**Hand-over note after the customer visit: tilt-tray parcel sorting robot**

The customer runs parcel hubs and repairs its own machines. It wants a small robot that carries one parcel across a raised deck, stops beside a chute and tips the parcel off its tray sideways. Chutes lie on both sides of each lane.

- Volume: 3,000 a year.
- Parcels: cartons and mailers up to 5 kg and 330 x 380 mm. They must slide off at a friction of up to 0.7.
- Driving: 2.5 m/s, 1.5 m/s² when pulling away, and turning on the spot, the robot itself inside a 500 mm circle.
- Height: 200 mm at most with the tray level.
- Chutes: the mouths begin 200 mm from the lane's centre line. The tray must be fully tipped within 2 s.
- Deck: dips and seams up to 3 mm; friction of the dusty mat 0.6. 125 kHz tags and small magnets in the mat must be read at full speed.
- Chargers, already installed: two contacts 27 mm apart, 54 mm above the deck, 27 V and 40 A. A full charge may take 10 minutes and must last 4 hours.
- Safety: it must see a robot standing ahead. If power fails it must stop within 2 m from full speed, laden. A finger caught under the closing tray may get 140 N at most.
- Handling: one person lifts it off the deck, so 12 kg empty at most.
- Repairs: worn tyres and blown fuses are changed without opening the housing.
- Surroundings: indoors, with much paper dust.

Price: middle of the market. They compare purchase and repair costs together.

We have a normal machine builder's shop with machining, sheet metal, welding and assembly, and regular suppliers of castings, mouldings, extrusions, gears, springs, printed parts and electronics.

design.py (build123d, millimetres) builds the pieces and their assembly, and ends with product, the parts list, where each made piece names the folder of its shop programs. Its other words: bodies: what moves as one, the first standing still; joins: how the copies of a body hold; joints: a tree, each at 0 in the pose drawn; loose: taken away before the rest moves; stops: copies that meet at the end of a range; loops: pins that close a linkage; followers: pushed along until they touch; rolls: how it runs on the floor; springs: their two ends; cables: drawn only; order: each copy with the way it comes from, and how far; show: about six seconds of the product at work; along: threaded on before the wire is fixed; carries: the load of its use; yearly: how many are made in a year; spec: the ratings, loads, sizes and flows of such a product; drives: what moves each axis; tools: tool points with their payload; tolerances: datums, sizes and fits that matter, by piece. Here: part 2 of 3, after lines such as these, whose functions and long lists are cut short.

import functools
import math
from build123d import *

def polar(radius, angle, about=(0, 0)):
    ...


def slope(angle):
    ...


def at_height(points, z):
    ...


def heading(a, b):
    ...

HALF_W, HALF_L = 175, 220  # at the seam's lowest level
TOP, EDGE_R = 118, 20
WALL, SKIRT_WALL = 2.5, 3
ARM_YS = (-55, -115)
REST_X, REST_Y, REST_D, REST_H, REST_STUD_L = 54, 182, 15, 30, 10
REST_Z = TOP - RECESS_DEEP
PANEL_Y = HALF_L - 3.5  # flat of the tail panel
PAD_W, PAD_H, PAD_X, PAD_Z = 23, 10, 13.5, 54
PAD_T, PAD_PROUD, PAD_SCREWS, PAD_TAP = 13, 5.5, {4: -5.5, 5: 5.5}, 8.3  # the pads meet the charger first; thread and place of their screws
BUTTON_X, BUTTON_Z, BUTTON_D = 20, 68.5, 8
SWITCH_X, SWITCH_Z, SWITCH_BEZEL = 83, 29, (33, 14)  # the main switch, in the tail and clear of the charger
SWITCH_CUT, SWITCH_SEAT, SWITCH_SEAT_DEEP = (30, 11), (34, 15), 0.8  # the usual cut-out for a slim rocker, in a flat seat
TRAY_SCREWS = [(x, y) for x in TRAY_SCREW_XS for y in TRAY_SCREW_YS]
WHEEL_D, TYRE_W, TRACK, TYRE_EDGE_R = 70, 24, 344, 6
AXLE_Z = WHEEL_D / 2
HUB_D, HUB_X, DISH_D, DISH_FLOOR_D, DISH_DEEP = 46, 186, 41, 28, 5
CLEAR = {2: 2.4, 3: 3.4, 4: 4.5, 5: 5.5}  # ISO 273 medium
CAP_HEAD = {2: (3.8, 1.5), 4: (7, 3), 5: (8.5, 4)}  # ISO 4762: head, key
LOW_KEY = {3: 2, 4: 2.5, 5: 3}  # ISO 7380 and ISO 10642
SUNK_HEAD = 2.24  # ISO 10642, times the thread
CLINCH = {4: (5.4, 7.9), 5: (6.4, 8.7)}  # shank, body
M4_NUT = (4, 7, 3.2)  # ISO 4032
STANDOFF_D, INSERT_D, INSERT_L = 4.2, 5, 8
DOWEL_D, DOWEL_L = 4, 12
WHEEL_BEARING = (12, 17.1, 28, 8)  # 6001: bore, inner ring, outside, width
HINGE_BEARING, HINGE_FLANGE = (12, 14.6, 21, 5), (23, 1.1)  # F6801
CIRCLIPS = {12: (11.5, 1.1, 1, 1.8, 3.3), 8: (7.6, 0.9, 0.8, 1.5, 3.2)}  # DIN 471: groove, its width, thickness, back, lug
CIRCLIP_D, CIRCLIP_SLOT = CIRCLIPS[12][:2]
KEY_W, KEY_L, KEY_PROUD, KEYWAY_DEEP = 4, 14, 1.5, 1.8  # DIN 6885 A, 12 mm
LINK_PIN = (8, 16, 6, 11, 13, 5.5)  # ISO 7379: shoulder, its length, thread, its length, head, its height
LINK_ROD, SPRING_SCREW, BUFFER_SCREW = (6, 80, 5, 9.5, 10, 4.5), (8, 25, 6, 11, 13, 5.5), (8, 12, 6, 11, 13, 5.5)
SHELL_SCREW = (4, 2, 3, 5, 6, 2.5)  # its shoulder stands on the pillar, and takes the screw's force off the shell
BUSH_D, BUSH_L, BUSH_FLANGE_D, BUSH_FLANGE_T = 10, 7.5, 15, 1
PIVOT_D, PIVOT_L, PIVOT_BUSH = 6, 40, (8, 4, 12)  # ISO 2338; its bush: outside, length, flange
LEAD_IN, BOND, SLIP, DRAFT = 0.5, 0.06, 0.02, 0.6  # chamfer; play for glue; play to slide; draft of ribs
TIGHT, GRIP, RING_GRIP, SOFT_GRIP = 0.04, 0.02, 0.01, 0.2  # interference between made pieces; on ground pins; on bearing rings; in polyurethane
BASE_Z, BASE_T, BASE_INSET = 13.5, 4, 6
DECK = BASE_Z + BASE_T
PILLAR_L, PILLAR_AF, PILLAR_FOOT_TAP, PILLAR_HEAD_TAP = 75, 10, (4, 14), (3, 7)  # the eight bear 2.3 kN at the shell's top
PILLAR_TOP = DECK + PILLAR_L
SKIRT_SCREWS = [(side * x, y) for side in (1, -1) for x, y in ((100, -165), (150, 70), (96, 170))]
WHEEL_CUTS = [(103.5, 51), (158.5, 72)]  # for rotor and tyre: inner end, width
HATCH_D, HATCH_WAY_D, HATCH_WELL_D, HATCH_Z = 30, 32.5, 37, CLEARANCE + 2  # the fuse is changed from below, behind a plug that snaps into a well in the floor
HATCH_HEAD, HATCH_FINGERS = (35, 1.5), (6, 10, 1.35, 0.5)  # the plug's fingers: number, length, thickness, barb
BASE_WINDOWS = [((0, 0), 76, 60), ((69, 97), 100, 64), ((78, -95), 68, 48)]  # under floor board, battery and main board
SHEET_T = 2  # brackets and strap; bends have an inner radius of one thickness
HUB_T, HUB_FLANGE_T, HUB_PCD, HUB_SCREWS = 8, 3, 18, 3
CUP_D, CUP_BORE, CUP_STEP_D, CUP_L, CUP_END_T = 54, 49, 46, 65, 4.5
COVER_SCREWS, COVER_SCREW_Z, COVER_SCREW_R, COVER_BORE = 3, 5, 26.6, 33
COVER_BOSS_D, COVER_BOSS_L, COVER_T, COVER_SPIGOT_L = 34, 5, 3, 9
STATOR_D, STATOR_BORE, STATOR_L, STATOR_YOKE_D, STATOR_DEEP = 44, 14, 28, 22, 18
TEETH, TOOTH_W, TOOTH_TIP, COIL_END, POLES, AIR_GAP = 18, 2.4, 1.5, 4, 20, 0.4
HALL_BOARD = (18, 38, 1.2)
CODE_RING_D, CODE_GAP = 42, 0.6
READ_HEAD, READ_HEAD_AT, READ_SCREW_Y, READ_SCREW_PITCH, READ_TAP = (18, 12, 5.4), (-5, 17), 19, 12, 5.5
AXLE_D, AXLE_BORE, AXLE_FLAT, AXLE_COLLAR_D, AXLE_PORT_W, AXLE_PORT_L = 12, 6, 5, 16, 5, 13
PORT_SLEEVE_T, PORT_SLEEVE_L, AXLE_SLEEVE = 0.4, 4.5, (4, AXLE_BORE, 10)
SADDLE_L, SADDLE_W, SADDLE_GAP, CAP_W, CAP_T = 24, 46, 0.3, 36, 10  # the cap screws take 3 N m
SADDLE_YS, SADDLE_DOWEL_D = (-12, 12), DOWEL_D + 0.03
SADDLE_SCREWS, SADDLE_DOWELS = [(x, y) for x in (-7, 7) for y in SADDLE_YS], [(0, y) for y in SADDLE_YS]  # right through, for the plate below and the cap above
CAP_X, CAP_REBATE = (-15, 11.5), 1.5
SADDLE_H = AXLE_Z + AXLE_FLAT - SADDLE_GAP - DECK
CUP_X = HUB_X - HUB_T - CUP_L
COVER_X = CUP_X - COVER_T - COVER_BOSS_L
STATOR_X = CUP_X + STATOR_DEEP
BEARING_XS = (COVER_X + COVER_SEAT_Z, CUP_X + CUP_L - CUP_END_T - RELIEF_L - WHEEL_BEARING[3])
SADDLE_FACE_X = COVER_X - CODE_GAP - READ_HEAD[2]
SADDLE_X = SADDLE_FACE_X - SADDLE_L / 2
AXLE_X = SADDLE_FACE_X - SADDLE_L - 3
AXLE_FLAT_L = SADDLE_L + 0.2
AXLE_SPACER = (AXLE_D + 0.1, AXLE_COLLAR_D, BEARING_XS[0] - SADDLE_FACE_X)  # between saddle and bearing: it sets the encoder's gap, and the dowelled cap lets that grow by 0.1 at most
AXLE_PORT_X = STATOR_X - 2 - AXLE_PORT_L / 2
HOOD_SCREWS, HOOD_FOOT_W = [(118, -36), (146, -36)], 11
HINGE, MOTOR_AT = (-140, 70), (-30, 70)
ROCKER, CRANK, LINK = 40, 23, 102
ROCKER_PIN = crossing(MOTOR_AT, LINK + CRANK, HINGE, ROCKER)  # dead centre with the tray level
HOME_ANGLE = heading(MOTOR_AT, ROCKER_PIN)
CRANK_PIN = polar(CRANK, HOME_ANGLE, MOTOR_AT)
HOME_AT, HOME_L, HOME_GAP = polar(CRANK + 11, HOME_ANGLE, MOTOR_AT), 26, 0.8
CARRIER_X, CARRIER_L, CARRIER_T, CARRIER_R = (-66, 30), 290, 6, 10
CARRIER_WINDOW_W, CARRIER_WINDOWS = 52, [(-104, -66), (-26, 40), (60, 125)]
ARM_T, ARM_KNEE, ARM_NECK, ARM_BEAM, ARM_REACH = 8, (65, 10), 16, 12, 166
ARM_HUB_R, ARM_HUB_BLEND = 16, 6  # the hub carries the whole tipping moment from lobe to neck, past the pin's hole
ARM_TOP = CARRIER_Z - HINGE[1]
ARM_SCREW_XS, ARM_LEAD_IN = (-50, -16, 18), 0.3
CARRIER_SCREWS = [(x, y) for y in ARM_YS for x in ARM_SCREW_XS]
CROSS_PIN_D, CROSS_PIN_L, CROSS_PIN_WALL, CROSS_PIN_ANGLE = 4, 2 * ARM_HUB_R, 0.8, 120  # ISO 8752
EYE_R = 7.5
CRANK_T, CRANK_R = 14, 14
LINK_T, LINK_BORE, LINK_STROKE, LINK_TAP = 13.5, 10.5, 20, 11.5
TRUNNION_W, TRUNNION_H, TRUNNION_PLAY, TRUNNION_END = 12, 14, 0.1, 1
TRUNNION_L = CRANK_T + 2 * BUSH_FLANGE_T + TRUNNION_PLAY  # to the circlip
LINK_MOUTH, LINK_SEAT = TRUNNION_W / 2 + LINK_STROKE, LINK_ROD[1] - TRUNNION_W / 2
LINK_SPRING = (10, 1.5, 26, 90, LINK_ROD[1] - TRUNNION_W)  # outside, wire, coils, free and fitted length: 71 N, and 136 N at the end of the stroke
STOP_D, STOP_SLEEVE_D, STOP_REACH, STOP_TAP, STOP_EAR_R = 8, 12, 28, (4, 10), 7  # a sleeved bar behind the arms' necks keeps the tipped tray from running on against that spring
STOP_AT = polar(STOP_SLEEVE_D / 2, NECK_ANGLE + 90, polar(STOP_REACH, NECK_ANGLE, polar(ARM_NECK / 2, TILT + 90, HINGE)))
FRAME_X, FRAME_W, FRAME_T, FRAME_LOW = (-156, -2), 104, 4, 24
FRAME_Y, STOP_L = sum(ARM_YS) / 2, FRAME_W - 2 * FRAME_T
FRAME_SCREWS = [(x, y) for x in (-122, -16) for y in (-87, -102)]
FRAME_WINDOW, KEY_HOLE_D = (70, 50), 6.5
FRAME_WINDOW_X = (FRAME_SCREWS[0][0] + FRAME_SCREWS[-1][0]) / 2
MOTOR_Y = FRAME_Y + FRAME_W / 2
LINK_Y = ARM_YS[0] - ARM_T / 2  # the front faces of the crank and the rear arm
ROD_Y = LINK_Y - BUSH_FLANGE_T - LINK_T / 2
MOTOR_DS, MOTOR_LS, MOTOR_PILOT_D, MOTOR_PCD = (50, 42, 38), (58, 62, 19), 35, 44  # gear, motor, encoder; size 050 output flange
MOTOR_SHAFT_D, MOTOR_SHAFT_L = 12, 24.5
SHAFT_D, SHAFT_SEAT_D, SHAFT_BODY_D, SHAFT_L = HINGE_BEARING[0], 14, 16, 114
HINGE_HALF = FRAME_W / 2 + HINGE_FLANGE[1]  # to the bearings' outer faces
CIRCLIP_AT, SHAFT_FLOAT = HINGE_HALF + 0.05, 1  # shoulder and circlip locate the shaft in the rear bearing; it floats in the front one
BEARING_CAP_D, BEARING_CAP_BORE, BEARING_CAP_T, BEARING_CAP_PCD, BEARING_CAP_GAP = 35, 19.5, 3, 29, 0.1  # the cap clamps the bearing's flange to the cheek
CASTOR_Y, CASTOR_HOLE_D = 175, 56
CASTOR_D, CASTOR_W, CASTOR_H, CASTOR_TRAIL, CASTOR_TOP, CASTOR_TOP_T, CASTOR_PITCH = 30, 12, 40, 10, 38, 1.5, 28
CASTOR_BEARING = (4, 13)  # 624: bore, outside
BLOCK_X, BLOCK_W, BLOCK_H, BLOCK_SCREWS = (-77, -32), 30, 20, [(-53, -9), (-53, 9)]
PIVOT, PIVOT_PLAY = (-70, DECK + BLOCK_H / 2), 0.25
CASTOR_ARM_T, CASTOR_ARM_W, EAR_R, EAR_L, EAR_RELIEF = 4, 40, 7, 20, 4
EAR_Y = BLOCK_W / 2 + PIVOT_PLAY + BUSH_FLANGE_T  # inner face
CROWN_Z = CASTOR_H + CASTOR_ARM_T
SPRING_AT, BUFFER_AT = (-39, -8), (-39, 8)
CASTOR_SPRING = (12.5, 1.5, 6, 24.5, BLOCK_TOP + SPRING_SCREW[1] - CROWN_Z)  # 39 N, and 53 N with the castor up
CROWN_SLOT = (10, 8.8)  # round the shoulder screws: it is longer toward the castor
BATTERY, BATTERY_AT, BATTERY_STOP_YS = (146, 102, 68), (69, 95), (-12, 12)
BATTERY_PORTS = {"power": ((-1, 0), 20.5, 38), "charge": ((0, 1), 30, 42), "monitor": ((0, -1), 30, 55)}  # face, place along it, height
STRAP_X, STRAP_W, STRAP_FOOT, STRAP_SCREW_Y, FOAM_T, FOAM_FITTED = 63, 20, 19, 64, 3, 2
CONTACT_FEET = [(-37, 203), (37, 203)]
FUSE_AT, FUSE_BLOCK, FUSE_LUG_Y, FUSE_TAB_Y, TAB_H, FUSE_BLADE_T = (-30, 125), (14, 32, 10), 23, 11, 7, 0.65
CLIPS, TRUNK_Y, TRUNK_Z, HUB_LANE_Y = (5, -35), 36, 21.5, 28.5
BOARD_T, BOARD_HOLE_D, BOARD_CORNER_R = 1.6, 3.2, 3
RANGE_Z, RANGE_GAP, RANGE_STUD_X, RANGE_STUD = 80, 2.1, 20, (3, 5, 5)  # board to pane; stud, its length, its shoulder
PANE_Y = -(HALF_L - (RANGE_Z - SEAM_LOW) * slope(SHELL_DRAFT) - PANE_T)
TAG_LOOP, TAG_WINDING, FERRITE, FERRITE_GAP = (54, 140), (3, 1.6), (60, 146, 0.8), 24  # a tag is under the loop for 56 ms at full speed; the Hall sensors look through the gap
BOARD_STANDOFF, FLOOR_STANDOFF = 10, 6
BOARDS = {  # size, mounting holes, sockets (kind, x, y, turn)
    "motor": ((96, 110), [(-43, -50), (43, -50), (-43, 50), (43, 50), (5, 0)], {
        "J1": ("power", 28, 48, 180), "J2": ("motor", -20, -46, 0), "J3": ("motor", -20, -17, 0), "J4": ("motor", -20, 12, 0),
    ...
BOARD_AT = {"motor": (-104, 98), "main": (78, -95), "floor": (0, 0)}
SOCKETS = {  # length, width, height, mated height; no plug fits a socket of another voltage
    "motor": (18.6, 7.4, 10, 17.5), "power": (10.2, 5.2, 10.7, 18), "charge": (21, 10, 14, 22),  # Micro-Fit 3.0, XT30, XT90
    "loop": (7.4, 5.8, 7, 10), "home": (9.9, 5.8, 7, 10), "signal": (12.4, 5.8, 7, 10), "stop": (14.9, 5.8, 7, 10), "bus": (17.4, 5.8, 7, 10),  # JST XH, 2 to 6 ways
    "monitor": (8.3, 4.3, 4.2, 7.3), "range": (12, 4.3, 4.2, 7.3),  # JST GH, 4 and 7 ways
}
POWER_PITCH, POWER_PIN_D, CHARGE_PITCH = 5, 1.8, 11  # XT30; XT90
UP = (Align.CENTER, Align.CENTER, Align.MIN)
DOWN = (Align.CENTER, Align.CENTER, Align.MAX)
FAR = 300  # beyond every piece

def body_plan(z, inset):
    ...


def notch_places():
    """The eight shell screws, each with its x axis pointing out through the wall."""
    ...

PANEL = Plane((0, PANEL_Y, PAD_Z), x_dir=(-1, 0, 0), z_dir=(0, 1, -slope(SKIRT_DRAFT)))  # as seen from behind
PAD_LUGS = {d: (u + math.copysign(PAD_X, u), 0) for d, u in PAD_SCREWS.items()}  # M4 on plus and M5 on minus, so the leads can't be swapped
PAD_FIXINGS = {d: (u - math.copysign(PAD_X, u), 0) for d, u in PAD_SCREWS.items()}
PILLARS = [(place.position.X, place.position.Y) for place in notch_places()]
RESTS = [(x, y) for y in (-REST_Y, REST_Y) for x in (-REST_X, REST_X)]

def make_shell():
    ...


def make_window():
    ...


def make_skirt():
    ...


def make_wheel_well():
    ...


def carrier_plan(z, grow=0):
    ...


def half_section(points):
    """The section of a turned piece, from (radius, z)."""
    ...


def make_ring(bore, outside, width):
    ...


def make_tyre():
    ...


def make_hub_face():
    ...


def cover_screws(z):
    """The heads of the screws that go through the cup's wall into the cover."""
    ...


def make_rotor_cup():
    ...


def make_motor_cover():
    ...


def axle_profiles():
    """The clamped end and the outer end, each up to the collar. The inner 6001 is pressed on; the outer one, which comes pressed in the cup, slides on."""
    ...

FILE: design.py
def make_axle():
    inner, outer = axle_profiles()
    port = AXLE_PORT_X - AXLE_X
    with BuildPart() as axle:
        revolve(half_section([(0, 0), *inner, *outer[::-1], (0, outer[0][1])]), Axis.Z)
        Cylinder(AXLE_BORE / 2, port + AXLE_PORT_L / 2, align=UP, mode=Mode.SUBTRACT)
        with Locations((AXLE_FLAT, 0, SADDLE_X - AXLE_X)):  # the cap lies in this flat, and takes torque and end thrust
            Box(AXLE_D, AXLE_D, AXLE_FLAT_L, align=(Align.MIN, Align.CENTER, Align.CENTER), mode=Mode.SUBTRACT)
        with BuildSketch(Plane.YZ):  # the cable's way out of the bore
            with Locations((0, port)):
                SlotOverall(AXLE_PORT_L, AXLE_PORT_W, rotation=90)
        extrude(amount=AXLE_COLLAR_D, mode=Mode.SUBTRACT)
    return axle.part


def make_port_sleeve():
    with BuildPart() as sleeve:  # keeps the cable off the port's edges
        with BuildSketch(Plane.YZ.offset(AXLE_COLLAR_D / 2)):
            SlotOverall(AXLE_PORT_L, AXLE_PORT_W, rotation=90)
            offset(amount=-PORT_SLEEVE_T, mode=Mode.SUBTRACT)
        extrude(amount=-PORT_SLEEVE_L)
    return sleeve.part


def make_stator():
    with BuildPart() as stator:
        with BuildSketch():
            Circle(STATOR_D / 2)
            Circle(STATOR_D / 2 - TOOTH_TIP, mode=Mode.SUBTRACT)
            with PolarLocations(STATOR_D / 2, TEETH, 180 / TEETH):
                Rectangle(4 * TOOTH_TIP, TOOTH_W, mode=Mode.SUBTRACT)
            with PolarLocations(0, TEETH):
                Rectangle(STATOR_D / 2 - TOOTH_TIP / 2, TOOTH_W, align=(Align.MIN, Align.CENTER))
            Circle(STATOR_YOKE_D / 2)
            Circle(STATOR_BORE / 2, mode=Mode.SUBTRACT)
        extrude(amount=STATOR_L)
        chamfer(stator.edges().filter_by(GeomType.CIRCLE).group_by(SortBy.RADIUS)[0], LEAD_IN)
    return stator.part


def make_windings():
    radii = (STATOR_YOKE_D / 2 + 1, STATOR_D / 2 - TOOTH_TIP - 0.6)
    with BuildPart() as coil:
        for r in radii:
            with BuildSketch(Plane.YZ.offset(r)):
                RectangleRounded(2 * r * slope(180 / TEETH) - 0.4, STATOR_L + 2 * COIL_END, 1.5)
        loft()
        Box(2 * STATOR_D, TOOTH_W, STATOR_L, mode=Mode.SUBTRACT)
    with BuildPart() as windings:
        with Locations((0, 0, STATOR_L / 2)), PolarLocations(0, TEETH):
            add(coil.part)
        with Locations((0, 0, -COIL_END / 2)):  # the wires from coil to coil
            add(make_ring(2 * radii[0] - 2, 2 * radii[0] + 2, 1.5))
    return windings.part


def make_hall_board():
    t = HALL_BOARD[2]
    with BuildPart() as board:
        with Locations((0, 0, -COIL_END - t)):
            add(make_ring(*HALL_BOARD))
            with PolarLocations(STATOR_D / 2 - 0.2, 3, 180 / TEETH):  # sensors between the teeth
                Box(4, 2, t, align=(Align.MAX, Align.CENTER, Align.MIN))
                Box(1.2, 2, t + COIL_END + 3, align=(Align.MAX, Align.CENTER, Align.MIN))
    return board.part


def make_magnet_ring():
    with BuildPart() as magnets:
        add(make_ring(STATOR_D + 2 * AIR_GAP, CUP_BORE - BOND, STATOR_L))
        chamfer(magnets.edges().filter_by(GeomType.CIRCLE).group_by(SortBy.RADIUS)[-1], 0.3)
        with PolarLocations(STATOR_D / 2 + AIR_GAP, POLES):
            Box(3, 0.6, STATOR_L, align=UP, mode=Mode.SUBTRACT)
    return magnets.part


def make_code_ring():
    with BuildPart() as ring:
        add(make_ring(COVER_BOSS_D, CODE_RING_D, COVER_BOSS_L))
        chamfer(ring.edges().filter_by(GeomType.CIRCLE), 0.3)
    return ring.part


READ_SCREWS = [(READ_HEAD_AT[0] + k * READ_SCREW_PITCH / 2, READ_SCREW_Y) for k in (-1, 1)]  # above and beside the axle
READ_SEAT = READ_HEAD[2] - 2


def make_read_head():
    with BuildPart() as head:
        with Locations(READ_HEAD_AT):
            Box(*READ_HEAD, align=UP)
        fillet(head.edges().filter_by(Axis.Z), 1)
        with Locations(*at_height(READ_SCREWS, READ_HEAD[2])):
            CounterBoreHole(CLEAR[2] / 2, CAP_HEAD[2][0] / 2 + 0.2, READ_HEAD[2] - READ_SEAT)
    return head.part


def make_axle_saddle():
    with BuildPart() as saddle:
        with BuildSketch(Plane.YZ) as outline:
            Rectangle(SADDLE_W, SADDLE_H, align=(Align.CENTER, Align.MIN))
            with Locations((0, AXLE_Z - DECK + AXLE_D / 2)):
                SlotCenterToCenter(AXLE_D, AXLE_D, rotation=90, mode=Mode.SUBTRACT)
            chamfer(outline.vertices().group_by(Axis.Y)[-1], LEAD_IN)
        extrude(amount=SADDLE_L / 2, both=True)
        for places, d in ((SADDLE_SCREWS, 5), (SADDLE_DOWELS, SADDLE_DOWEL_D)):
            with Locations(*places):
                Hole(d / 2)
        with BuildSketch(Plane.YZ.offset(SADDLE_L / 2)):
            with Locations(*[(-beside, AXLE_Z - DECK + above) for above, beside in READ_SCREWS]):
                Circle(2 / 2)
        extrude(amount=-READ_TAP, mode=Mode.SUBTRACT)
    return saddle.part


def make_axle_cap():
    with BuildPart() as cap:
        with Locations((CAP_X[0], 0)):
            Box(CAP_X[1] - CAP_X[0], CAP_W, CAP_T, align=(Align.MIN, Align.CENTER, Align.MIN))
        with Locations((-SADDLE_L / 2, 0)):  # the axle's end stands up into this rebate
            Box(SADDLE_L, CAP_W, CAP_REBATE, align=(Align.MAX, Align.CENTER, Align.MIN), mode=Mode.SUBTRACT)
        for places, d in ((SADDLE_SCREWS, CLEAR[5]), (SADDLE_DOWELS, DOWEL_D - GRIP)):
            with Locations(*places):
                Hole(d / 2)
    return cap.part


def make_axle_spacer():
    return make_ring(*AXLE_SPACER)


def coil(outside, wire, coils, free, fitted):
    return make_ring(outside - 2 * wire, outside, fitted)


def make_castor_spring():
    return coil(*CASTOR_SPRING)


def make_link_spring():
    return coil(*LINK_SPRING)


def on_saddles(points):
    return [(side * (SADDLE_X + x), side * y) for side in (1, -1) for x, y in points]


def board_feet(*names):
    return [(BOARD_AT[name][0] + x, BOARD_AT[name][1] + y) for name in names for x, y in BOARDS[name][1]]


def on_castors(points):
    return [(x + u, y + v) for x, y in CASTORS for u, v in points]


CASTORS = [(0, -CASTOR_Y), (0, CASTOR_Y)]
STRAP_FEET = [(STRAP_X, BATTERY_AT[1] + k * STRAP_SCREW_Y) for k in (-1, 1)]
HOOD_FEET = [(side * x, side * y) for side in (1, -1) for x, y in HOOD_SCREWS]
FUSE_FEET = [(FUSE_AT[0], FUSE_AT[1] + k * FUSE_LUG_Y) for k in (-1, 1)]
FEET = HOOD_FEET + STRAP_FEET
BOARD_FEET, FLOOR_FEET = board_feet("motor", "main"), board_feet("floor")
SADDLE_FEET, BLOCK_FEET = on_saddles(SADDLE_SCREWS), on_castors(BLOCK_SCREWS)
DOWELS = on_saddles(SADDLE_DOWELS) + [(BATTERY_AT[0] + k * (BATTERY[0] + DOWEL_D + 1) / 2, BATTERY_AT[1] + y) for k in (-1, 1) for y in BATTERY_STOP_YS]


def make_base_plate():
    with BuildPart() as plate:
        with BuildSketch():
            add(body_plan(0, BASE_INSET))
            with Locations((0, PANEL_Y - BASE_INSET - 0.5)):
                Rectangle(FAR, FAR, align=(Align.CENTER, Align.MIN), mode=Mode.SUBTRACT)
            for x, width in WHEEL_CUTS:
                with PolarLocations(x, 2):
                    RectangleRounded(HALF_W, width, 6, align=(Align.MIN, Align.CENTER), mode=Mode.SUBTRACT)
            for place, *size in (*BASE_WINDOWS, ((FRAME_WINDOW_X, FRAME_Y), *FRAME_WINDOW)):
                with Locations(place):
                    RectangleRounded(*size, 8, mode=Mode.SUBTRACT)
            for places, d in ((CASTORS, CASTOR_HOLE_D), ([FUSE_AT], HATCH_WAY_D), (PILLARS, CLEAR[4]), (SADDLE_FEET + BLOCK_FEET, CLEAR[5]), (FEET + CONTACT_FEET + SKIRT_SCREWS, CLINCH[4][0]),
                              (FRAME_SCREWS, CLINCH[5][0]), (BOARD_FEET + FUSE_FEET + FLOOR_FEET, STANDOFF_D), (DOWELS, DOWEL_D - GRIP)):
                with Locations(*places):
                    Circle(d / 2, mode=Mode.SUBTRACT)
        extrude(amount=BASE_T)
    return plate.part


def bent_section(plane, middle, t):
    """The section of a sheet that follows a line of square corners, with an inner radius of t."""
    with BuildSketch(plane) as section:
        with BuildLine():
            FilletPolyline(*middle, radius=1.5 * t)
        trace(line_width=t)
    return section.sketch


def hat_section(plane, span, height, foot):
    leg, t = (span + SHEET_T) / 2, SHEET_T
    half = [(span / 2 + foot, t / 2), (leg, t / 2), (leg, height + t / 2)]
    return bent_section(plane, half + [(-u, z) for u, z in half[::-1]], t)


def make_tilt_frame(seat=HINGE_BEARING[2]):
    (x0, x1), t, leg = FRAME_X, FRAME_T, (FRAME_W - FRAME_T) / 2
    hinge, motor, home, stop = ((x, z - DECK) for x, z in (HINGE, MOTOR_AT, HOME_AT, STOP_AT))
    ear, cheek = hinge[0] - x0, x1 - motor[0]
    peak, high = stop[1] + STOP_EAR_R, motor[1] + cheek  # the cheeks run up to the stop bar in full depth, so that its blows don't close the slotted seats
    front = [(x0, 0), (x1, 0), (x1, FRAME_LOW), (hinge[0] + 4 * ear, FRAME_LOW), (hinge[0], peak), (x0, peak)]
    rear = [(x0, 0), (x1, 0), (x1, high), (motor[0] - cheek, high), (hinge[0], peak), (x0, peak)]
    with BuildPart() as cheeks:
        for corners, way in ((front, 1), (rear, -1)):
            with BuildSketch(Plane.XZ) as outline:
                Polygon(*corners, align=None)
                fillet(outline.vertices().filter_by(lambda v: v.Y > FRAME_LOW + 1 and v.X > x0 + 1), 12)
                fillet(outline.vertices().filter_by(lambda v: abs(v.Y - FRAME_LOW) < 0.01), 4)
                fillet(outline.vertices().sort_by_distance((x0, peak))[0], STOP_EAR_R)
            extrude(amount=way * FRAME_W)
    with BuildPart() as frame:
        extrude(bent_section(Plane.YZ, [(-leg, TOP), (-leg, t / 2), (leg, t / 2), (leg, TOP)], t), FAR, both=True)
        add(cheeks.part, mode=Mode.INTERSECT)
        with BuildSketch(Plane.XZ):  # seats for F6801s; the shaft, with its arms on, comes in through the slots
            with Locations(hinge):
                Circle(seat / 2)
                Rectangle(2 * ear, SHAFT_D + 0.6, align=(Align.MAX, Align.CENTER))
                with PolarLocations(BEARING_CAP_PCD / 2, 3):
                    Circle(3 / 2)
            with Locations(stop):
                Circle(CLEAR[4] / 2)
        extrude(amount=FRAME_W, both=True, mode=Mode.SUBTRACT)
        with BuildSketch(Plane.XZ):
            with Locations(motor):
                Circle(MOTOR_PILOT_D / 2 + 0.15)
                with PolarLocations(MOTOR_PCD / 2, 4, 45):
                    Circle(CLEAR[4] / 2)
            with Locations(home):
                Circle(CLEAR[5] / 2)
        extrude(amount=-FRAME_W, mode=Mode.SUBTRACT)
        with BuildSketch(Plane.XZ):  # lets a key reach the link pin, through the front arm
            with Locations((ROCKER_PIN[0], ROCKER_PIN[1] - DECK)):
                Circle(KEY_HOLE_D / 2)
        extrude(amount=FRAME_W, mode=Mode.SUBTRACT)
        with BuildSketch():
            with Locations(*[(x, y - FRAME_Y) for x, y in FRAME_SCREWS]):
                Circle(CLEAR[5] / 2)
            with Locations((FRAME_WINDOW_X, 0)):
                RectangleRounded(*FRAME_WINDOW, 8)
        extrude(amount=t, mode=Mode.SUBTRACT)
    return frame.part


def make_tilt_arm():
    (x, z), w = ARM_KNEE, ARM_NECK / 2
    lobe = heading(HINGE, ROCKER_PIN)
    with BuildPart() as arm:
        with BuildSketch() as outline:
            corners = [((0, -w), 0), ((x + w, z - w), 18), ((x + w, ARM_TOP - ARM_BEAM), 8), ((ARM_REACH, ARM_TOP - ARM_BEAM), 4),
                       ((ARM_REACH, ARM_TOP), 3), ((x - w, ARM_TOP), 12), ((x - w, z + w), 6), ((0, w), 0)]
            Polygon(*[p for p, _ in corners], align=None)
            for p, r in corners[1:-1]:
                fillet(outline.vertices().sort_by_distance(p)[0], r)
            SlotCenterPoint(polar(ROCKER / 2, lobe), polar(ROCKER, lobe), 2 * EYE_R)
            Circle(ARM_HUB_R)
            fillet(outline.vertices().filter_by(lambda v: abs(math.hypot(v.X, v.Y) - ARM_HUB_R) < 0.01), ARM_HUB_BLEND)
            with Locations(polar(ROCKER, lobe)):
                Circle(LINK_PIN[2] / 2, mode=Mode.SUBTRACT)
        extrude(amount=ARM_T / 2, both=True)
        with Locations(Location((0, 0, ARM_T / 2)), Location((0, 0, -ARM_T / 2), (180, 0, 0))):
            CounterSinkHole(SHAFT_SEAT_D / 2, SHAFT_SEAT_D / 2 + ARM_LEAD_IN, counter_sink_angle=90)
        with BuildSketch(Plane.XZ.offset(-ARM_TOP)):
            with Locations(*[(x - HINGE[0], 0) for x in ARM_SCREW_XS]):
                Circle(4 / 2)
        extrude(amount=ARM_BEAM, mode=Mode.SUBTRACT)
        with Locations(Plane((0, 0, 0), z_dir=polar(1, CROSS_PIN_ANGLE))):
            Cylinder(CROSS_PIN_D / 2, 4 * ARM_HUB_R, mode=Mode.SUBTRACT)
    return arm.part


def shaft_profile(way):
    """Journal and arm seat from one end: the front with way 1, the rear with -1."""
    c, journal, seat, end = LEAD_IN, (SHAFT_D - SLIP) / 2, (SHAFT_SEAT_D - SLIP) / 2, SHAFT_L / 2
    bearing, arm = HINGE_HALF - HINGE_BEARING[3] - SHAFT_FLOAT * (way > 0), ARM_YS[0] - FRAME_Y - ARM_T / 2
    return [(r, way * z) for r, z in ((journal - c, end), (journal, end - c), (journal, bearing), (seat - 0.3, bearing), (seat, bearing - 1), (seat, arm), (SHAFT_BODY_D / 2, arm))]


def make_hinge_shaft():
    with BuildPart() as shaft:
        revolve(half_section([(0, -SHAFT_L / 2), *shaft_profile(-1), *shaft_profile(1)[::-1], (0, SHAFT_L / 2)]), Axis.Z)
        with Locations((0, 0, -CIRCLIP_AT - CIRCLIP_SLOT)):  # DIN 471 groove
            add(make_ring(CIRCLIP_D, SHAFT_D + 1, CIRCLIP_SLOT), mode=Mode.SUBTRACT)
        with Locations(*[(0, 0, y - FRAME_Y) for y in ARM_YS]):
            Cylinder(CROSS_PIN_D / 2, 2 * SHAFT_D, rotation=(0, 90, 0), mode=Mode.SUBTRACT)
    return shaft.part


def make_cross_pin():
    with BuildPart() as pin:
        Cylinder(CROSS_PIN_D / 2, CROSS_PIN_L, align=DOWN)
        chamfer(pin.edges().filter_by(GeomType.CIRCLE), CROSS_PIN_WALL / 2)
        Hole(CROSS_PIN_D / 2 - CROSS_PIN_WALL)
        Box(0.5, CROSS_PIN_D, CROSS_PIN_L, align=(Align.CENTER, Align.MAX, Align.MAX), mode=Mode.SUBTRACT)
    return pin.part


def bearing_cap_bore():
    """The recess for the bearing's flange, from the inner face."""
    r, deep = HINGE_FLANGE[0] / 2 + 0.1, HINGE_FLANGE[1] - BEARING_CAP_GAP
    return [(r + 0.3, 0), (r, 0.3), (r, deep), (BEARING_CAP_BORE / 2, deep), (BEARING_CAP_BORE / 2, BEARING_CAP_T)]


def make_bearing_cap():
    with BuildPart() as cap:
        revolve(half_section([(BEARING_CAP_D / 2, 0), (BEARING_CAP_D / 2, BEARING_CAP_T), *bearing_cap_bore()[::-1]]), Axis.Z)
        with PolarLocations(BEARING_CAP_PCD / 2, 3):
            Hole(CLEAR[3] / 2)
    return cap.part


def make_crank():
    with BuildPart() as crank:
        with BuildSketch():
            SlotCenterPoint((CRANK / 2, 0), (CRANK, 0), 2 * CRANK_R)
            Rectangle(MOTOR_SHAFT_D / 2 + KEYWAY_DEEP, KEY_W, align=(Align.MIN, Align.CENTER), mode=Mode.SUBTRACT)
        extrude(amount=CRANK_T)
        with Locations((0, 0, CRANK_T)):
            CounterSinkHole(MOTOR_SHAFT_D / 2, MOTOR_SHAFT_D / 2 + LEAD_IN, counter_sink_angle=90)
        with Locations((CRANK, 0, CRANK_T), Location((CRANK, 0, 0), (180, 0, 0))):
            CounterSinkHole(BUSH_D / 2, BUSH_D / 2 + LEAD_IN, counter_sink_angle=90)
        with Locations((0, 0, CRANK_T / 2)):
            Cylinder(5 / 2, CRANK_R, rotation=(0, -90, 0), align=UP, mode=Mode.SUBTRACT)
    return crank.part


def make_link():
    with BuildPart() as link:
        with BuildSketch():
            with Locations((LINK, 0)):
                Rectangle(LINK - LINK_MOUTH, 2 * EYE_R, align=(Align.MAX, Align.CENTER))
                Circle(EYE_R)
        extrude(amount=LINK_T / 2, both=True)
        with Locations((LINK, 0, LINK_T / 2), Location((LINK, 0, -LINK_T / 2), (180, 0, 0))):
            CounterSinkHole(BUSH_D / 2, BUSH_D / 2 + LEAD_IN, counter_sink_angle=90)
        with Locations(Location((LINK_MOUTH, 0, 0), (0, -90, 0))):  # the spring and the rod's shoulder stand on the floor of this bore
            CounterBoreHole(LINK_ROD[2] / 2, LINK_BORE / 2, LINK_SEAT - LINK_MOUTH, LINK_SEAT - LINK_MOUTH + LINK_TAP)
    return link.part


def trunnion_profile():
    """The journal, from its free end to the head."""
    r, end = (LINK_PIN[0] - SLIP) / 2, TRUNNION_L + CIRCLIPS[8][1] + TRUNNION_END
    return [(r - 0.3, end), (r, end - 0.3), (r, 0)]


def make_trunnion():
    journal, (groove, slot, *_), bore = trunnion_profile(), CIRCLIPS[8], LINK_ROD[0] + TRUNNION_PLAY
    with BuildPart() as trunnion:
        Box(TRUNNION_W, TRUNNION_W, TRUNNION_H, align=DOWN)
        revolve(half_section([(0, journal[0][1]), *journal, (0, 0)]), Axis.Z)
        with Locations((0, 0, TRUNNION_L)):  # DIN 471 groove
            add(make_ring(groove, TRUNNION_W, slot), mode=Mode.SUBTRACT)
        with Locations(*[Location((k * TRUNNION_W / 2, 0, -LINK_T / 2), (0, k * 90, 0)) for k in (1, -1)]):
            CounterSinkHole(bore / 2, bore / 2 + ARM_LEAD_IN, counter_sink_angle=90)
    return trunnion.part


def make_stop_bar():
    with BuildPart() as bar:
        Cylinder(STOP_D / 2, STOP_L, align=UP)
        with Locations((0, 0, 0), (0, 0, STOP_L)):
            Hole(STOP_TAP[0] / 2, STOP_TAP[1])
    return bar.part


def make_tray_carrier():
    with BuildPart() as carrier:
        with BuildSketch():
            add(carrier_plan(0))
            for start, end in CARRIER_WINDOWS:
                with Locations((sum(CARRIER_X) / 2, (start + end) / 2)):
                    RectangleRounded(CARRIER_WINDOW_W, end - start, CARRIER_R, mode=Mode.SUBTRACT)
            with Locations(*TRAY_SCREWS):
                Circle(4 / 2, mode=Mode.SUBTRACT)
        extrude(amount=CARRIER_T)
        with Locations(*at_height(CARRIER_SCREWS, CARRIER_T)):  # for ISO 10642 M4
            CounterSinkHole(CLEAR[4] / 2, round(SUNK_HEAD * 4) / 2, counter_sink_angle=90)
    return carrier.part


def make_gear_motor():
    with BuildPart() as motor:
        z = 0
        for length, d in zip(MOTOR_LS, MOTOR_DS):
            with BuildPart():
                with Locations((0, 0, z)):
                    stage = Cylinder(d / 2, length, align=DOWN)
                chamfer(stage.edges().filter_by(GeomType.CIRCLE), LEAD_IN)
            z -= length
        Cylinder(MOTOR_PILOT_D / 2, 3, align=UP)
        with PolarLocations(MOTOR_PCD / 2, 4, 45):
            Hole(4 / 2, 8)
        Hole(MOTOR_SHAFT_D / 2 + 0.03, 12)
    return motor.part


def make_gear_motor_shaft():
    with BuildPart() as shaft:
        with Locations((0, 0, MOTOR_SHAFT_L)):
            Cylinder((MOTOR_SHAFT_D - SLIP) / 2, MOTOR_SHAFT_L + 12, align=DOWN)
        chamfer(shaft.edges().group_by(Axis.Z)[-1], LEAD_IN)
        with BuildSketch(Plane.YZ):  # the key comes with the gear
            with Locations((0, MOTOR_SHAFT_L - 2 - KEY_L / 2)):
                SlotOverall(KEY_L, KEY_W - SLIP, rotation=90)
        extrude(amount=MOTOR_SHAFT_D / 2 + KEY_PROUD)
    return shaft.part


def make_home_sensor():
    with BuildPart() as sensor:
        Cylinder(5 / 2, HOME_L, align=DOWN)
        chamfer(sensor.edges().filter_by(GeomType.CIRCLE), 0.3)
    return sensor.part


CASTOR_SCREWS = [(i * CASTOR_PITCH / 2, k * CASTOR_PITCH / 2) for i in (-1, 1) for k in (-1, 1)]
CASTOR_RACE_Z = CASTOR_H - 5.5


def make_castor_top():
    with BuildPart() as top:
        with BuildSketch(Plane.XY.offset(CASTOR_H)):
            RectangleRounded(CASTOR_TOP, CASTOR_TOP, 4)
            with Locations(*CASTOR_SCREWS):
                Circle(CLEAR[4] / 2, mode=Mode.SUBTRACT)
        extrude(amount=-CASTOR_TOP_T)
        with Locations((0, 0, CASTOR_RACE_Z + 0.05)):
            Cylinder(12, 4, align=UP)  # ball race
            Cylinder(4.05, 4, align=UP, mode=Mode.SUBTRACT)
    return top.part


def make_castor_fork():
    with BuildPart() as fork:
        with BuildSketch(Plane.YZ) as cheek:
            Polygon((-8, CASTOR_RACE_Z), (CASTOR_TRAIL - 4, CASTOR_D / 2 - 5), (CASTOR_TRAIL + 6, CASTOR_D / 2 - 5), (9, CASTOR_RACE_Z), align=None)
            fillet(cheek.vertices().group_by(Axis.Y)[0], 3)
        extrude(amount=CASTOR_W / 2 + 2, both=True)
        Box(CASTOR_W + 0.4, 2 * CASTOR_D, CASTOR_RACE_Z - 2, align=UP, mode=Mode.SUBTRACT)
        with Locations((0, 0, CASTOR_RACE_Z)):
            Cylinder(12.5, 2, align=DOWN)
            Cylinder(4, 4, align=UP)  # king pin
        with Locations((0, CASTOR_TRAIL, CASTOR_D / 2)):
            Cylinder(CASTOR_BEARING[0] / 2, CASTOR_W + 6, rotation=(0, 90, 0))
    return fork.part


def make_castor_wheel():
    with BuildPart() as wheel:
        Cylinder(CASTOR_D / 2, CASTOR_W)
        fillet(wheel.edges().filter_by(GeomType.CIRCLE), 3)
        with Locations((0, 0, CASTOR_W / 2 - 0.4), (0, 0, -CASTOR_W / 2)):  # the seals of its two ball bearings
            add(make_ring(CASTOR_BEARING[0] + 3, CASTOR_BEARING[1] - 2, 0.4), mode=Mode.SUBTRACT)
        Hole(CASTOR_BEARING[0] / 2 + 0.05)
    return wheel.part

def make_castor_arm():
    t, half, (x, z) = CASTOR_ARM_T, CASTOR_ARM_W / 2, PIVOT
    leg, neck, root = EAR_Y + t / 2, EAR_Y - t, x - EAR_R + EAR_L
    crown = [(root, neck), (root + EAR_RELIEF, neck), (root + EAR_RELIEF + half - neck, half), (half, half)]
    with BuildPart() as arm:
        extrude(bent_section(Plane.YZ.offset(root), [(-leg, z - EAR_R), (-leg, CROWN_Z - t / 2), (leg, CROWN_Z - t / 2), (leg, z - EAR_R)], t), EAR_L, dir=(-1, 0, 0))
        fillet(arm.edges().filter_by(Axis.Y).group_by(Axis.Z)[0], EAR_R)
        with BuildSketch(Plane.XY.offset(CASTOR_H)) as outline:
            Polygon(*[(u, -v) for u, v in crown], *crown[::-1], align=None)
            fillet(outline.vertices().filter_by(lambda v: v.X > root + 1), t)
            with Locations(*CASTOR_SCREWS):
                Circle(CLEAR[4] / 2, mode=Mode.SUBTRACT)
            with Locations(SPRING_AT, BUFFER_AT), Locations(((CROWN_SLOT[0] - CROWN_SLOT[1]) / 2, 0)):
                SlotOverall(*CROWN_SLOT, mode=Mode.SUBTRACT)
        extrude(amount=t)
        with Locations(Location((x, 0, z), (90, 0, 0))):
            Hole(PIVOT_BUSH[0] / 2)
    return arm.part


def make_pivot_block():
    with BuildPart() as block:
        with Locations((BLOCK_X[0], 0)):
            Box(BLOCK_X[1] - BLOCK_X[0], BLOCK_W, BLOCK_H, align=(Align.MIN, Align.CENTER, Align.MIN))
        with Locations(*[Location((PIVOT[0], k * BLOCK_W / 2, BLOCK_H / 2), (-k * 90, 0, 0)) for k in (1, -1)]):
            CounterSinkHole((PIVOT_D - GRIP) / 2, PIVOT_D / 2 + LEAD_IN, counter_sink_angle=90)
        for places, d in ((BLOCK_SCREWS, 5), ([SPRING_AT, BUFFER_AT], SPRING_SCREW[2])):
            with Locations(*places):
                Hole(d / 2)
    return block.part


def make_battery_strap():
    with BuildPart() as strap:
        extrude(hat_section(Plane.YZ, BATTERY[1] + 1, BATTERY[2] + FOAM_FITTED, STRAP_FOOT), STRAP_W / 2, both=True)
        with Locations((0, -STRAP_SCREW_Y), (0, STRAP_SCREW_Y)):
            Hole(CLEAR[4] / 2)
    return strap.part


def make_charging_pad():
    with BuildPart() as pad:
        Box(PAD_W, PAD_H, PAD_T, align=UP)
        for d, u in PAD_SCREWS.items():
            with Locations((u, 0)):
                Hole(d / 2, PAD_TAP)
    return pad.part


def make_tag_loop():
    with BuildPart() as loop:
        Box(*FERRITE, align=DOWN)
        Box(FAR, FERRITE_GAP, FAR, mode=Mode.SUBTRACT)
        with BuildSketch(Plane.XY.offset(-FERRITE[2])):
            RectangleRounded(*TAG_LOOP, 10)
            offset(amount=-TAG_WINDING[0], mode=Mode.SUBTRACT)
        extrude(amount=-TAG_WINDING[1])
    return loop.part


def bare_board(name):
    size, holes, sockets = BOARDS[name]
    with BuildPart() as board:
        with BuildSketch():
            RectangleRounded(*size, BOARD_CORNER_R)
            with Locations(*holes):
                Circle(BOARD_HOLE_D / 2, mode=Mode.SUBTRACT)
            for kind, x, y, _ in sockets.values():
                if kind == "power":
                    with Locations((x, y)), GridLocations(POWER_PITCH, 0, 2, 1):
                        Circle(POWER_PIN_D / 2, mode=Mode.SUBTRACT)
        extrude(amount=BOARD_T)
    return board.part


def make_motor_board():
    return bare_board("motor")


def make_main_board():
    return bare_board("main")


def make_floor_board():
    return bare_board("floor")


def make_range_board():
    return bare_board("range")


def make_socket(kind):
    length, width, height, _ = SOCKETS[kind]
    with BuildPart() as socket:
        Box(length, width, height, align=UP)
        add(make_plug(kind), mode=Mode.SUBTRACT)
    return socket.part


def make_plug(kind):
    length, width, height, mated = SOCKETS[kind]
    with BuildPart() as plug:
        with BuildSketch(Plane.XY.offset(2)):
            Rectangle(length - 1.6, width - 1.6)
            with Locations((length / 4, 0)):
                Rectangle(1.2, width / 2, align=(Align.CENTER, Align.MIN))  # key
        extrude(amount=height - 2)
        with Locations((0, 0, height)):
            Box(length, width, mated - height, align=UP)
    return plug.part


def battery_port(kind):
    """The foot of a socket that is sunk into the battery."""
    (nx, ny), along, z = BATTERY_PORTS[kind]
    face = Plane((nx * BATTERY[0] / 2 + abs(ny) * along, ny * BATTERY[1] / 2 + abs(nx) * along, z), x_dir=(0, abs(nx), abs(ny)), z_dir=(nx, ny, 0))
    return face.offset(1 - SOCKETS[kind][2]).location


def make_battery():
    with BuildPart() as battery:
        Box(*BATTERY, align=UP)
        fillet(battery.edges(), 2)
        for kind in BATTERY_PORTS:
            with Locations(battery_port(kind)):
                Box(*SOCKETS[kind][:3], align=UP)
                add(make_plug(kind), mode=Mode.SUBTRACT)
    return battery.part


def make_slab(length, width, thickness):
    with BuildPart() as slab:
        Box(length, width, thickness, align=DOWN)
    return slab.part


def make_fuse_holder():
    with BuildPart() as holder:
        Box(*FUSE_BLOCK, align=UP)
        with BuildSketch():
            SlotCenterToCenter(2 * FUSE_LUG_Y, 8, rotation=90)
        extrude(amount=SHEET_T)
        with Locations((0, -FUSE_LUG_Y), (0, FUSE_LUG_Y)):
            Hole(CLEAR[3] / 2)
        add(make_fuse(FUSE_BLADE_T - TIGHT), mode=Mode.SUBTRACT)  # the contacts pinch the blades
        with Locations((0, -FUSE_TAB_Y, FUSE_BLOCK[2]), (0, FUSE_TAB_Y, FUSE_BLOCK[2])):
            Box(6.3, 0.8, TAB_H, align=UP)
    return holder.part


def make_fuse(blade=FUSE_BLADE_T):
    with BuildPart() as fuse:  # ISO 8820-3 blade fuse
        Box(5, 19, 12, align=DOWN)
        with GridLocations(0, 9.3, 1, 2):
            Box(blade, 5.2, 6.5, align=UP)
    return fuse.part


def make_hatch_plug():
    (head, tall), (count, length, t, barb), r = HATCH_HEAD, HATCH_FINGERS, HATCH_D / 2 - 0.05
    with BuildPart() as plug:
        revolve(half_section([(0, tall), (head / 2 - LEAD_IN, tall), (head / 2, tall - LEAD_IN), (head / 2, 0), (r, 0), (r, -WALL), (r + barb, -WALL - 2 * barb),
                              (r - barb, -length), (r - t, -length), (r - t, 0), (0, 0)]), Axis.Z)
        with Locations((0, 0, -1)), PolarLocations(r, count):
            Box(r, 2 * t, length, align=DOWN, mode=Mode.SUBTRACT)
    return plug.part


SWITCH_TAB_X, SWITCH_DEEP, SWITCH_GRIP = 5, 25, 2.7


def make_main_switch():
    length, width = (side - 0.2 for side in SWITCH_CUT)
    half = length / 2
    with BuildPart() as switch:
        Box(*SWITCH_BEZEL, 2, align=UP)
        chamfer(switch.edges().group_by(Axis.Z)[-1], 1)
        Box(length, width, SWITCH_DEEP - TAB_H, align=DOWN)
        with BuildSketch(Plane.XZ):  # sprung wings
            Polygon((-half - 0.6, -SWITCH_GRIP), (1 - half, -12), (half - 1, -12), (half + 0.6, -SWITCH_GRIP), align=None)
        extrude(amount=2, both=True)
        with BuildSketch(Plane.XZ):  # rocker, switched on
            Polygon((-12, 2), (12, 2), (12, 4.5), (0, 2.8), (-12, 2.4), align=None)
        extrude(amount=4, both=True)
        with Locations((-SWITCH_TAB_X, 0), (SWITCH_TAB_X, 0)):
            Box(0.8, 6.3, SWITCH_DEEP, align=DOWN)
    return switch.part


BUTTON_DEEP = 18


def make_stop_button():
    with BuildPart() as button:
        Cylinder(BUTTON_D / 2 + 1, 1, align=UP)
        Cylinder(BUTTON_D / 2 - 0.5, 2.5, align=UP)
        fillet(button.edges().group_by(Axis.Z)[-1], 1)
        Cylinder(BUTTON_D / 2, BUTTON_DEEP / 2, align=DOWN)
        Cylinder(BUTTON_D / 2 - 0.8, BUTTON_DEEP, align=DOWN)
    return button.part


LUG_T, LUG_REACH, LUG_L = 1, 9, 20


def make_ring_terminal(d):
    with BuildPart() as lug:
        with BuildSketch():
            Circle(4.5)
            Rectangle(LUG_REACH, 5, align=(Align.MIN, Align.CENTER))
            Circle((d + 0.3) / 2, mode=Mode.SUBTRACT)
        extrude(amount=LUG_T)
        with Locations((LUG_REACH, 0, LUG_L)):
            Box(LUG_T, 5, LUG_L, align=DOWN)
            Cylinder(3.3, 13, align=DOWN)
    return lug.part


def make_cable_clip():
    with BuildPart() as clip:
        with BuildSketch(Plane.YZ):
            Rectangle(15, 2 * (TRUNK_Z - DECK))
            RectangleRounded(13, 5, 1, mode=Mode.SUBTRACT)
        extrude(amount=6, both=True)
    return clip.part


def make_rest():
    with BuildPart() as rest:
        Cylinder(REST_D / 2, REST_H, align=UP)
        fillet(rest.edges().group_by(Axis.Z)[-1], 1)
        Cylinder(4 / 2, REST_STUD_L, align=DOWN)
    return rest.part


def hexagon(across, z):
    with BuildSketch(Plane.XY.offset(z)) as key:
        RegularPolygon(across / 2, 6, major_radius=False)
    return key.sketch


def shank(d, length):
    return [(0, -length), (0.38 * d, -length), (d / 2, 0.12 * d - length)]


@functools.cache
def make_cap_screw(d, length):
    head, key = CAP_HEAD[d]
    with BuildPart() as screw:
        revolve(half_section([*shank(d, length), (d / 2, 0), (head / 2, 0), (head / 2, 0.9 * d), (0.45 * head, d), (0, d)]), Axis.Z)
        extrude(hexagon(key, d), -0.55 * d, mode=Mode.SUBTRACT)
    return screw.part


@functools.cache
def make_button_screw(d, length):
    r, h = 0.95 * d, 0.55 * d
    with BuildPart() as screw:
        revolve(half_section([*shank(d, length), (d / 2, 0), (r, 0), (r, 0.15 * h), (0.91 * r, 0.4 * h), (0.42 * r, h), (0, h)]), Axis.Z)
        extrude(hexagon(LOW_KEY[d], h), -0.6 * h, mode=Mode.SUBTRACT)
    return screw.part


@functools.cache
def make_sunk_screw(d, length):
    r = SUNK_HEAD * d / 2
    with BuildPart() as screw:
        revolve(half_section([*shank(d, length), (d / 2, d / 2 - r), (r, 0), (0, 0)]), Axis.Z)
        extrude(hexagon(LOW_KEY[d], 0), -0.44 * d, mode=Mode.SUBTRACT)
    return screw.part


def make_set_screw(d, length):
    with BuildPart() as screw:
        revolve(half_section([*shank(d, length), (d / 2, 0), (0, 0)]), Axis.Z)
        extrude(hexagon(d / 2, 0), -d / 2, mode=Mode.SUBTRACT)
    return screw.part


def make_shoulder_screw(d, length, thread, reach, head, height):
    r = d / 2 - SLIP  # f9
    with BuildPart() as screw:
        revolve(half_section([*shank(thread, reach), (thread / 2, 0), (r, 0), (r, length), (head / 2, length), (head / 2, length + height), (0, length + height)]), Axis.Z)
        chamfer(screw.edges().group_by(Axis.Z)[-1], LEAD_IN)
        extrude(hexagon(d / 2, length + height), -0.6 * height, mode=Mode.SUBTRACT)
    return screw.part


def make_nut(d, across, height):
    with BuildPart() as nut:
        extrude(hexagon(across, 0), height)
        Hole(d / 2)
    return nut.part


def make_lock_nut():
    d, flats, height = M4_NUT
    with BuildPart() as nut:  # ISO 10511
        add(make_nut(*M4_NUT))
        with Locations((0, 0, height)):
            Cone(flats / 2 - 0.2, flats / 2 - 0.7, 1.8, align=UP)
        Hole(d / 2)
    return nut.part


@functools.cache
def make_clinch_nut(d):
    with BuildPart() as nut:
        Cylinder(CLINCH[d][1] / 2, 2, align=UP)
        Cylinder(CLINCH[d][0] / 2, 0.9, align=DOWN)
        Hole(d / 2)
    return nut.part


def make_insert():
    with BuildPart() as insert:
        Cylinder(INSERT_D / 2, INSERT_L, align=DOWN)
        Hole(4 / 2)
    return insert.part


def make_circlip(d):
    groove, _, t, back, lug = CIRCLIPS[d]
    r, gap = groove / 2, groove / 3.5
    with BuildPart() as clip:
        with BuildSketch():
            with Locations((0, 0.2 * back)):
                Circle(r + 0.8 * back)
            Rectangle(3 * gap, 2 * r, align=(Align.CENTER, Align.MAX))
            Circle(r + lug, mode=Mode.INTERSECT)
            Circle(r, mode=Mode.SUBTRACT)
            Rectangle(gap, 2 * r, align=(Align.CENTER, Align.MAX), mode=Mode.SUBTRACT)
            with Locations((-gap, -r - 0.8), (gap, -r - 0.8)):
                Circle(gap / 4, mode=Mode.SUBTRACT)
        extrude(amount=t)
    return clip.part


def make_pillar():
    with BuildPart() as pillar:
        extrude(hexagon(PILLAR_AF, 0), PILLAR_L)
        for z, (d, deep) in ((0, PILLAR_FOOT_TAP), (PILLAR_L, PILLAR_HEAD_TAP)):
            with Locations((0, 0, z)):
                Hole(d / 2, deep)
    return pillar.part


def make_dowel(d, length):
    with BuildPart() as dowel:
        Cylinder(d / 2, length, align=UP)
        chamfer(dowel.edges().filter_by(GeomType.CIRCLE), d / 10)
    return dowel.part


def make_inner_ring(bore, race, outside, width):
    with BuildPart() as ring:
        add(make_ring(bore, race, width))
        chamfer(ring.edges().filter_by(GeomType.CIRCLE).group_by(SortBy.RADIUS)[0], 0.3)
    return ring.part


def make_outer_ring(bore, race, outside, width, flange=None):
    with BuildPart() as ring:
        Cylinder(outside / 2, width, align=UP)
        chamfer(ring.edges().filter_by(GeomType.CIRCLE), 0.3)
        if flange:
            Cylinder(flange[0] / 2, flange[1], align=UP)
        Hole(race / 2 + 0.05)
    return ring.part


def make_bush(bore, outside, length, flange):
    with BuildPart() as bush:
        with Locations((0, 0, BUSH_FLANGE_T)):
            Cylinder(outside / 2, length, align=DOWN)
        chamfer(bush.edges().group_by(Axis.Z)[0], 0.6, 0.6 * slope(20), reference=bush.faces().filter_by(GeomType.CYLINDER)[0])
        Cylinder(flange / 2, BUSH_FLANGE_T, align=UP)
        Hole(bore / 2)
        fillet(bush.edges().group_by(Axis.Z)[-1].sort_by(SortBy.RADIUS)[0], 0.9 * BUSH_FLANGE_T)
        Box(0.18, flange, 3 * length, align=(Align.CENTER, Align.MAX, Align.CENTER), mode=Mode.SUBTRACT)  # the joint
    return bush.part


def upright(points, z):
    return [Location((x, y, z)) for x, y in points]


def inverted(points, z):
    return [Location((x, y, z), (180, 0, 0)) for x, y in points]


def on_axles(x, points=((0, 0),), way=1):
    """Places on the right axle, then on the left, x from the middle; z points outward, or inward with way -1."""
    return [Plane((side * x, 0, AXLE_Z), x_dir=(0, 0, 1), z_dir=(side, 0, 0)).location * place for side in (1, -1) for place in (upright if way > 0 else inverted)(points, 0)]


def bolt_circle(d, count, start=0, about=(0, 0)):
    return [polar(d / 2, start + k * 360 / count, about) for k in range(count)]


def across(point, y, way=-1, turn=0):
    """A place in the tilt drive; z points to the front, or to the rear with way 1."""
    u, v = polar(1, turn)
    return Plane((point[0], y, point[1]), x_dir=(u, 0, v), z_dir=(0, way, 0)).location


def on_panel(points, z, way=1):
    return [PANEL.location * place for place in (upright if way > 0 else inverted)(points, z)]


def on_link(reach):
    """A place on the link's axis, that far from the crank pin; z points back along the rod."""
    return LINK_PLACE * Location((reach, 0, 0), (0, -90, 0))


LINK_PLACE = across(CRANK_PIN, ROD_Y, turn=HOME_ANGLE)
TRUNNION_PLACE = across(CRANK_PIN, LINK_Y - BUSH_FLANGE_T, 1, HOME_ANGLE)
LINK_BUSHES = [across(pin, y + k * t / 2, k) for pin, y, t in ((CRANK_PIN, LINK_Y + CRANK_T / 2, CRANK_T), (ROCKER_PIN, ROD_Y, LINK_T)) for k in (1, -1)]
BOARD_PLACES = {name: Location((x, y, BASE_Z + (FLOOR_STANDOFF if name == "floor" else BOARD_STANDOFF))) for name, (x, y) in BOARD_AT.items()}
BOARD_PLACES["range"] = across((0, RANGE_Z), PANE_Y + RANGE_GAP + BOARD_T)
CONNECTORS = {kind: [(name, ref) for name in BOARDS for ref, socket in BOARDS[name][2].items() if socket[0] == kind] for kind in SOCKETS}
BATTERY_PLUGS = {kind: Pos(*BATTERY_AT, DECK) * battery_port(kind) for kind in BATTERY_PORTS}
LUGS = {d: on_panel([(u, v)], PAD_PROUD - PAD_T, -1)[0] * Rot(0, 0, 180 * (u < 0)) for d, (u, v) in PAD_LUGS.items()}  # on the pads' backs: no plastic lies in the contact
PAD_SCREW_PLACES = {d: [*on_panel([PAD_FIXINGS[d]], PAD_PROUD - PAD_T - WALL, -1), LUGS[d] * Pos(0, 0, LUG_T)] for d in PAD_SCREWS}
BEARING_CAPS = [across(HINGE, FRAME_Y + k * (FRAME_W / 2 + BEARING_CAP_GAP), k) for k in (1, -1)]
HOME_Y = LINK_Y + CRANK_T + HOME_GAP


def socket_place(name, ref):
    _, x, y, turn = BOARDS[name][2][ref]
    return BOARD_PLACES[name] * (Location((x, y, 0), (180, 0, turn)) if name == "range" else Location((x, y, BOARD_T), (0, 0, turn)))


def socket_places(kind):
    return [socket_place(*which) for which in CONNECTORS[kind]]


def plug_places(kind):
    return socket_places(kind) + ([BATTERY_PLUGS[kind]] if kind in BATTERY_PLUGS else [])


def each(places, piece):
    return [place * piece for place in places]


if __name__ == "__main__":
    assembly = Compound(children=[
        Location((0, 0, BASE_Z)) * make_base_plate(),  # Base plate-1
        *each(inverted(FEET + CONTACT_FEET, BASE_Z) + upright(SKIRT_SCREWS, DECK), make_clinch_nut(4)),  # Clinch nut M4
        *each(inverted(FRAME_SCREWS, BASE_Z), make_clinch_nut(5)),  # Clinch nut M5
        *each(upright(BOARD_FEET + FUSE_FEET, BASE_Z), make_ring(3, STANDOFF_D, BOARD_STANDOFF)),  # Board standoff
        *each(upright(FLOOR_FEET, BASE_Z), make_ring(3, STANDOFF_D, FLOOR_STANDOFF)),  # Floor standoff
        *each(upright(DOWELS, BASE_Z), make_dowel(DOWEL_D, DOWEL_L)),  # Dowel
        *each([place * Pos(0, 0, DECK) * Rot(0, 0, 30) for place in notch_places()], make_pillar()),  # Pillar
        *each(inverted(PILLARS, BASE_Z), make_button_screw(4, 16)),  # Pillar screw
        *each(upright(PILLARS, PILLAR_TOP), make_shoulder_screw(*SHELL_SCREW)),  # Shell screw
        Location() * make_skirt(),  # Skirt-1
        *each(inverted(SKIRT_SCREWS, BASE_Z - WALL), make_button_screw(4, 10)),  # Skirt screw
        Location() * make_shell(),  # Shell-1
        Location() * make_window(),  # Window-1
        *each(upright(RESTS, REST_Z), make_insert()),  # Rest insert
        *each(upright(RESTS, REST_Z), make_rest()),  # Rest
        *each([Rot(0, 0, turn) for turn in (0, 180)], make_wheel_well()),  # Wheel well
        *each([Rot(0, 0, turn) * Pos(SADDLE_X, 0, DECK) for turn in (0, 180)], make_axle_saddle()),  # Axle saddle
        *each(inverted(SADDLE_FEET, BASE_Z), make_button_screw(5, 12)),  # Saddle screw
        *each([Rot(0, 0, turn) * Pos(SADDLE_X, 0, AXLE_Z + AXLE_FLAT) for turn in (0, 180)], make_axle_cap()),  # Axle cap
        *each(upright(on_saddles(SADDLE_DOWELS), AXLE_Z + AXLE_FLAT - DOWEL_L / 2), make_dowel(DOWEL_D, DOWEL_L)),  # Cap dowel
        *each(upright(SADDLE_FEET, AXLE_Z + AXLE_FLAT + CAP_T), make_cap_screw(5, 20)),  # Axle screw
        *each(on_axles(SADDLE_FACE_X), make_axle_spacer()),  # Axle spacer
        *each(on_axles(AXLE_X), make_axle()),  # Axle
        *each(on_axles(AXLE_PORT_X), make_port_sleeve()),  # Port sleeve
        *each(on_axles(AXLE_X), make_ring(*AXLE_SLEEVE)),  # Axle sleeve
        *each(on_axles(STATOR_X), make_stator()),  # Stator
        *each(on_axles(STATOR_X), make_windings()),  # Windings
        *each(on_axles(STATOR_X), make_hall_board()),  # Hall board
        *each(on_axles(STATOR_X), make_magnet_ring()),  # Magnet ring
        *each(on_axles(BEARING_XS[0]) + on_axles(BEARING_XS[1]), make_inner_ring(*WHEEL_BEARING)),  # Wheel bearing inner
        *each(on_axles(BEARING_XS[0]) + on_axles(BEARING_XS[1]), make_outer_ring(*WHEEL_BEARING)),  # Wheel bearing outer
        *each(on_axles(CUP_X), make_rotor_cup()),  # Rotor cup
        *each(on_axles(COVER_X), make_motor_cover()),  # Motor cover
        *each([cup * screw for cup in on_axles(CUP_X) for screw in cover_screws(COVER_SCREW_Z)], make_sunk_screw(3, 8)),  # Cover screw
        *each(on_axles(COVER_X), make_code_ring()),  # Code ring
        *each(on_axles(SADDLE_FACE_X), make_read_head()),  # Read head
        *each(on_axles(SADDLE_FACE_X + READ_SEAT, READ_SCREWS), make_cap_screw(2, 8)),  # Read head screw
        *each(on_axles(HUB_X - HUB_T), make_hub_face()),  # Hub face
        *each(on_axles(HUB_X - DISH_DEEP, bolt_circle(HUB_PCD, HUB_SCREWS)), make_button_screw(3, 6)),  # Hub screw
        *each(on_axles(TRACK / 2), make_tyre()),  # Tyre
        Location((0, FRAME_Y, DECK)) * make_tilt_frame(),  # Tilt frame-1
        *each(upright(FRAME_SCREWS, DECK + FRAME_T), make_cap_screw(5, 10)),  # Frame screw
        across(MOTOR_AT, MOTOR_Y) * make_gear_motor(),  # Gear motor-1
        across(MOTOR_AT, MOTOR_Y, turn=HOME_ANGLE) * make_gear_motor_shaft(),  # Gear motor shaft-1
        *each([across(p, MOTOR_Y - FRAME_T) for p in bolt_circle(MOTOR_PCD, 4, 45, MOTOR_AT)], make_cap_screw(4, 10)),  # Motor screw
        across(MOTOR_AT, LINK_Y, 1, HOME_ANGLE) * make_crank(),  # Crank-1
        across(MOTOR_AT, LINK_Y, 1, HOME_ANGLE) * Location((-CRANK_R, 0, CRANK_T / 2), (0, -90, 0)) * make_set_screw(5, 8),  # Set screw-1
        TRUNNION_PLACE * make_trunnion(),  # Trunnion-1
        TRUNNION_PLACE * Pos(0, 0, TRUNNION_L) * make_circlip(8),  # Trunnion circlip-1
        LINK_PLACE * make_link(),  # Link-1
        on_link(LINK_SEAT) * make_shoulder_screw(*LINK_ROD),  # Link rod-1
        on_link(LINK_SEAT) * make_link_spring(),  # Link spring-1
        *each(LINK_BUSHES, make_bush(LINK_PIN[0], BUSH_D, BUSH_L, BUSH_FLANGE_D)),  # Link bush
        across(ROCKER_PIN, LINK_Y) * make_shoulder_screw(*LINK_PIN),  # Link pin-1
        across(STOP_AT, FRAME_Y + STOP_L / 2) * make_stop_bar(),  # Stop bar-1
        across(STOP_AT, FRAME_Y + STOP_L / 2) * make_ring(STOP_D - SOFT_GRIP, STOP_SLEEVE_D, STOP_L),  # Stop sleeve-1
        *each([across(STOP_AT, FRAME_Y + k * FRAME_W / 2, k) for k in (1, -1)], make_button_screw(4, 12)),  # Stop screw
        across(HOME_AT, HOME_Y) * make_home_sensor(),  # Home sensor-1
        *each([across(HOME_AT, MOTOR_Y, 1), across(HOME_AT, MOTOR_Y - FRAME_T)], make_nut(5, 8, 2.5)),  # Sensor nut
        across(HINGE, FRAME_Y, turn=CROSS_PIN_ANGLE) * make_hinge_shaft(),  # Hinge shaft-1
        *each([across(HINGE, FRAME_Y + k * HINGE_HALF, -k) for k in (1, -1)], make_inner_ring(*HINGE_BEARING)),  # Hinge bearing inner
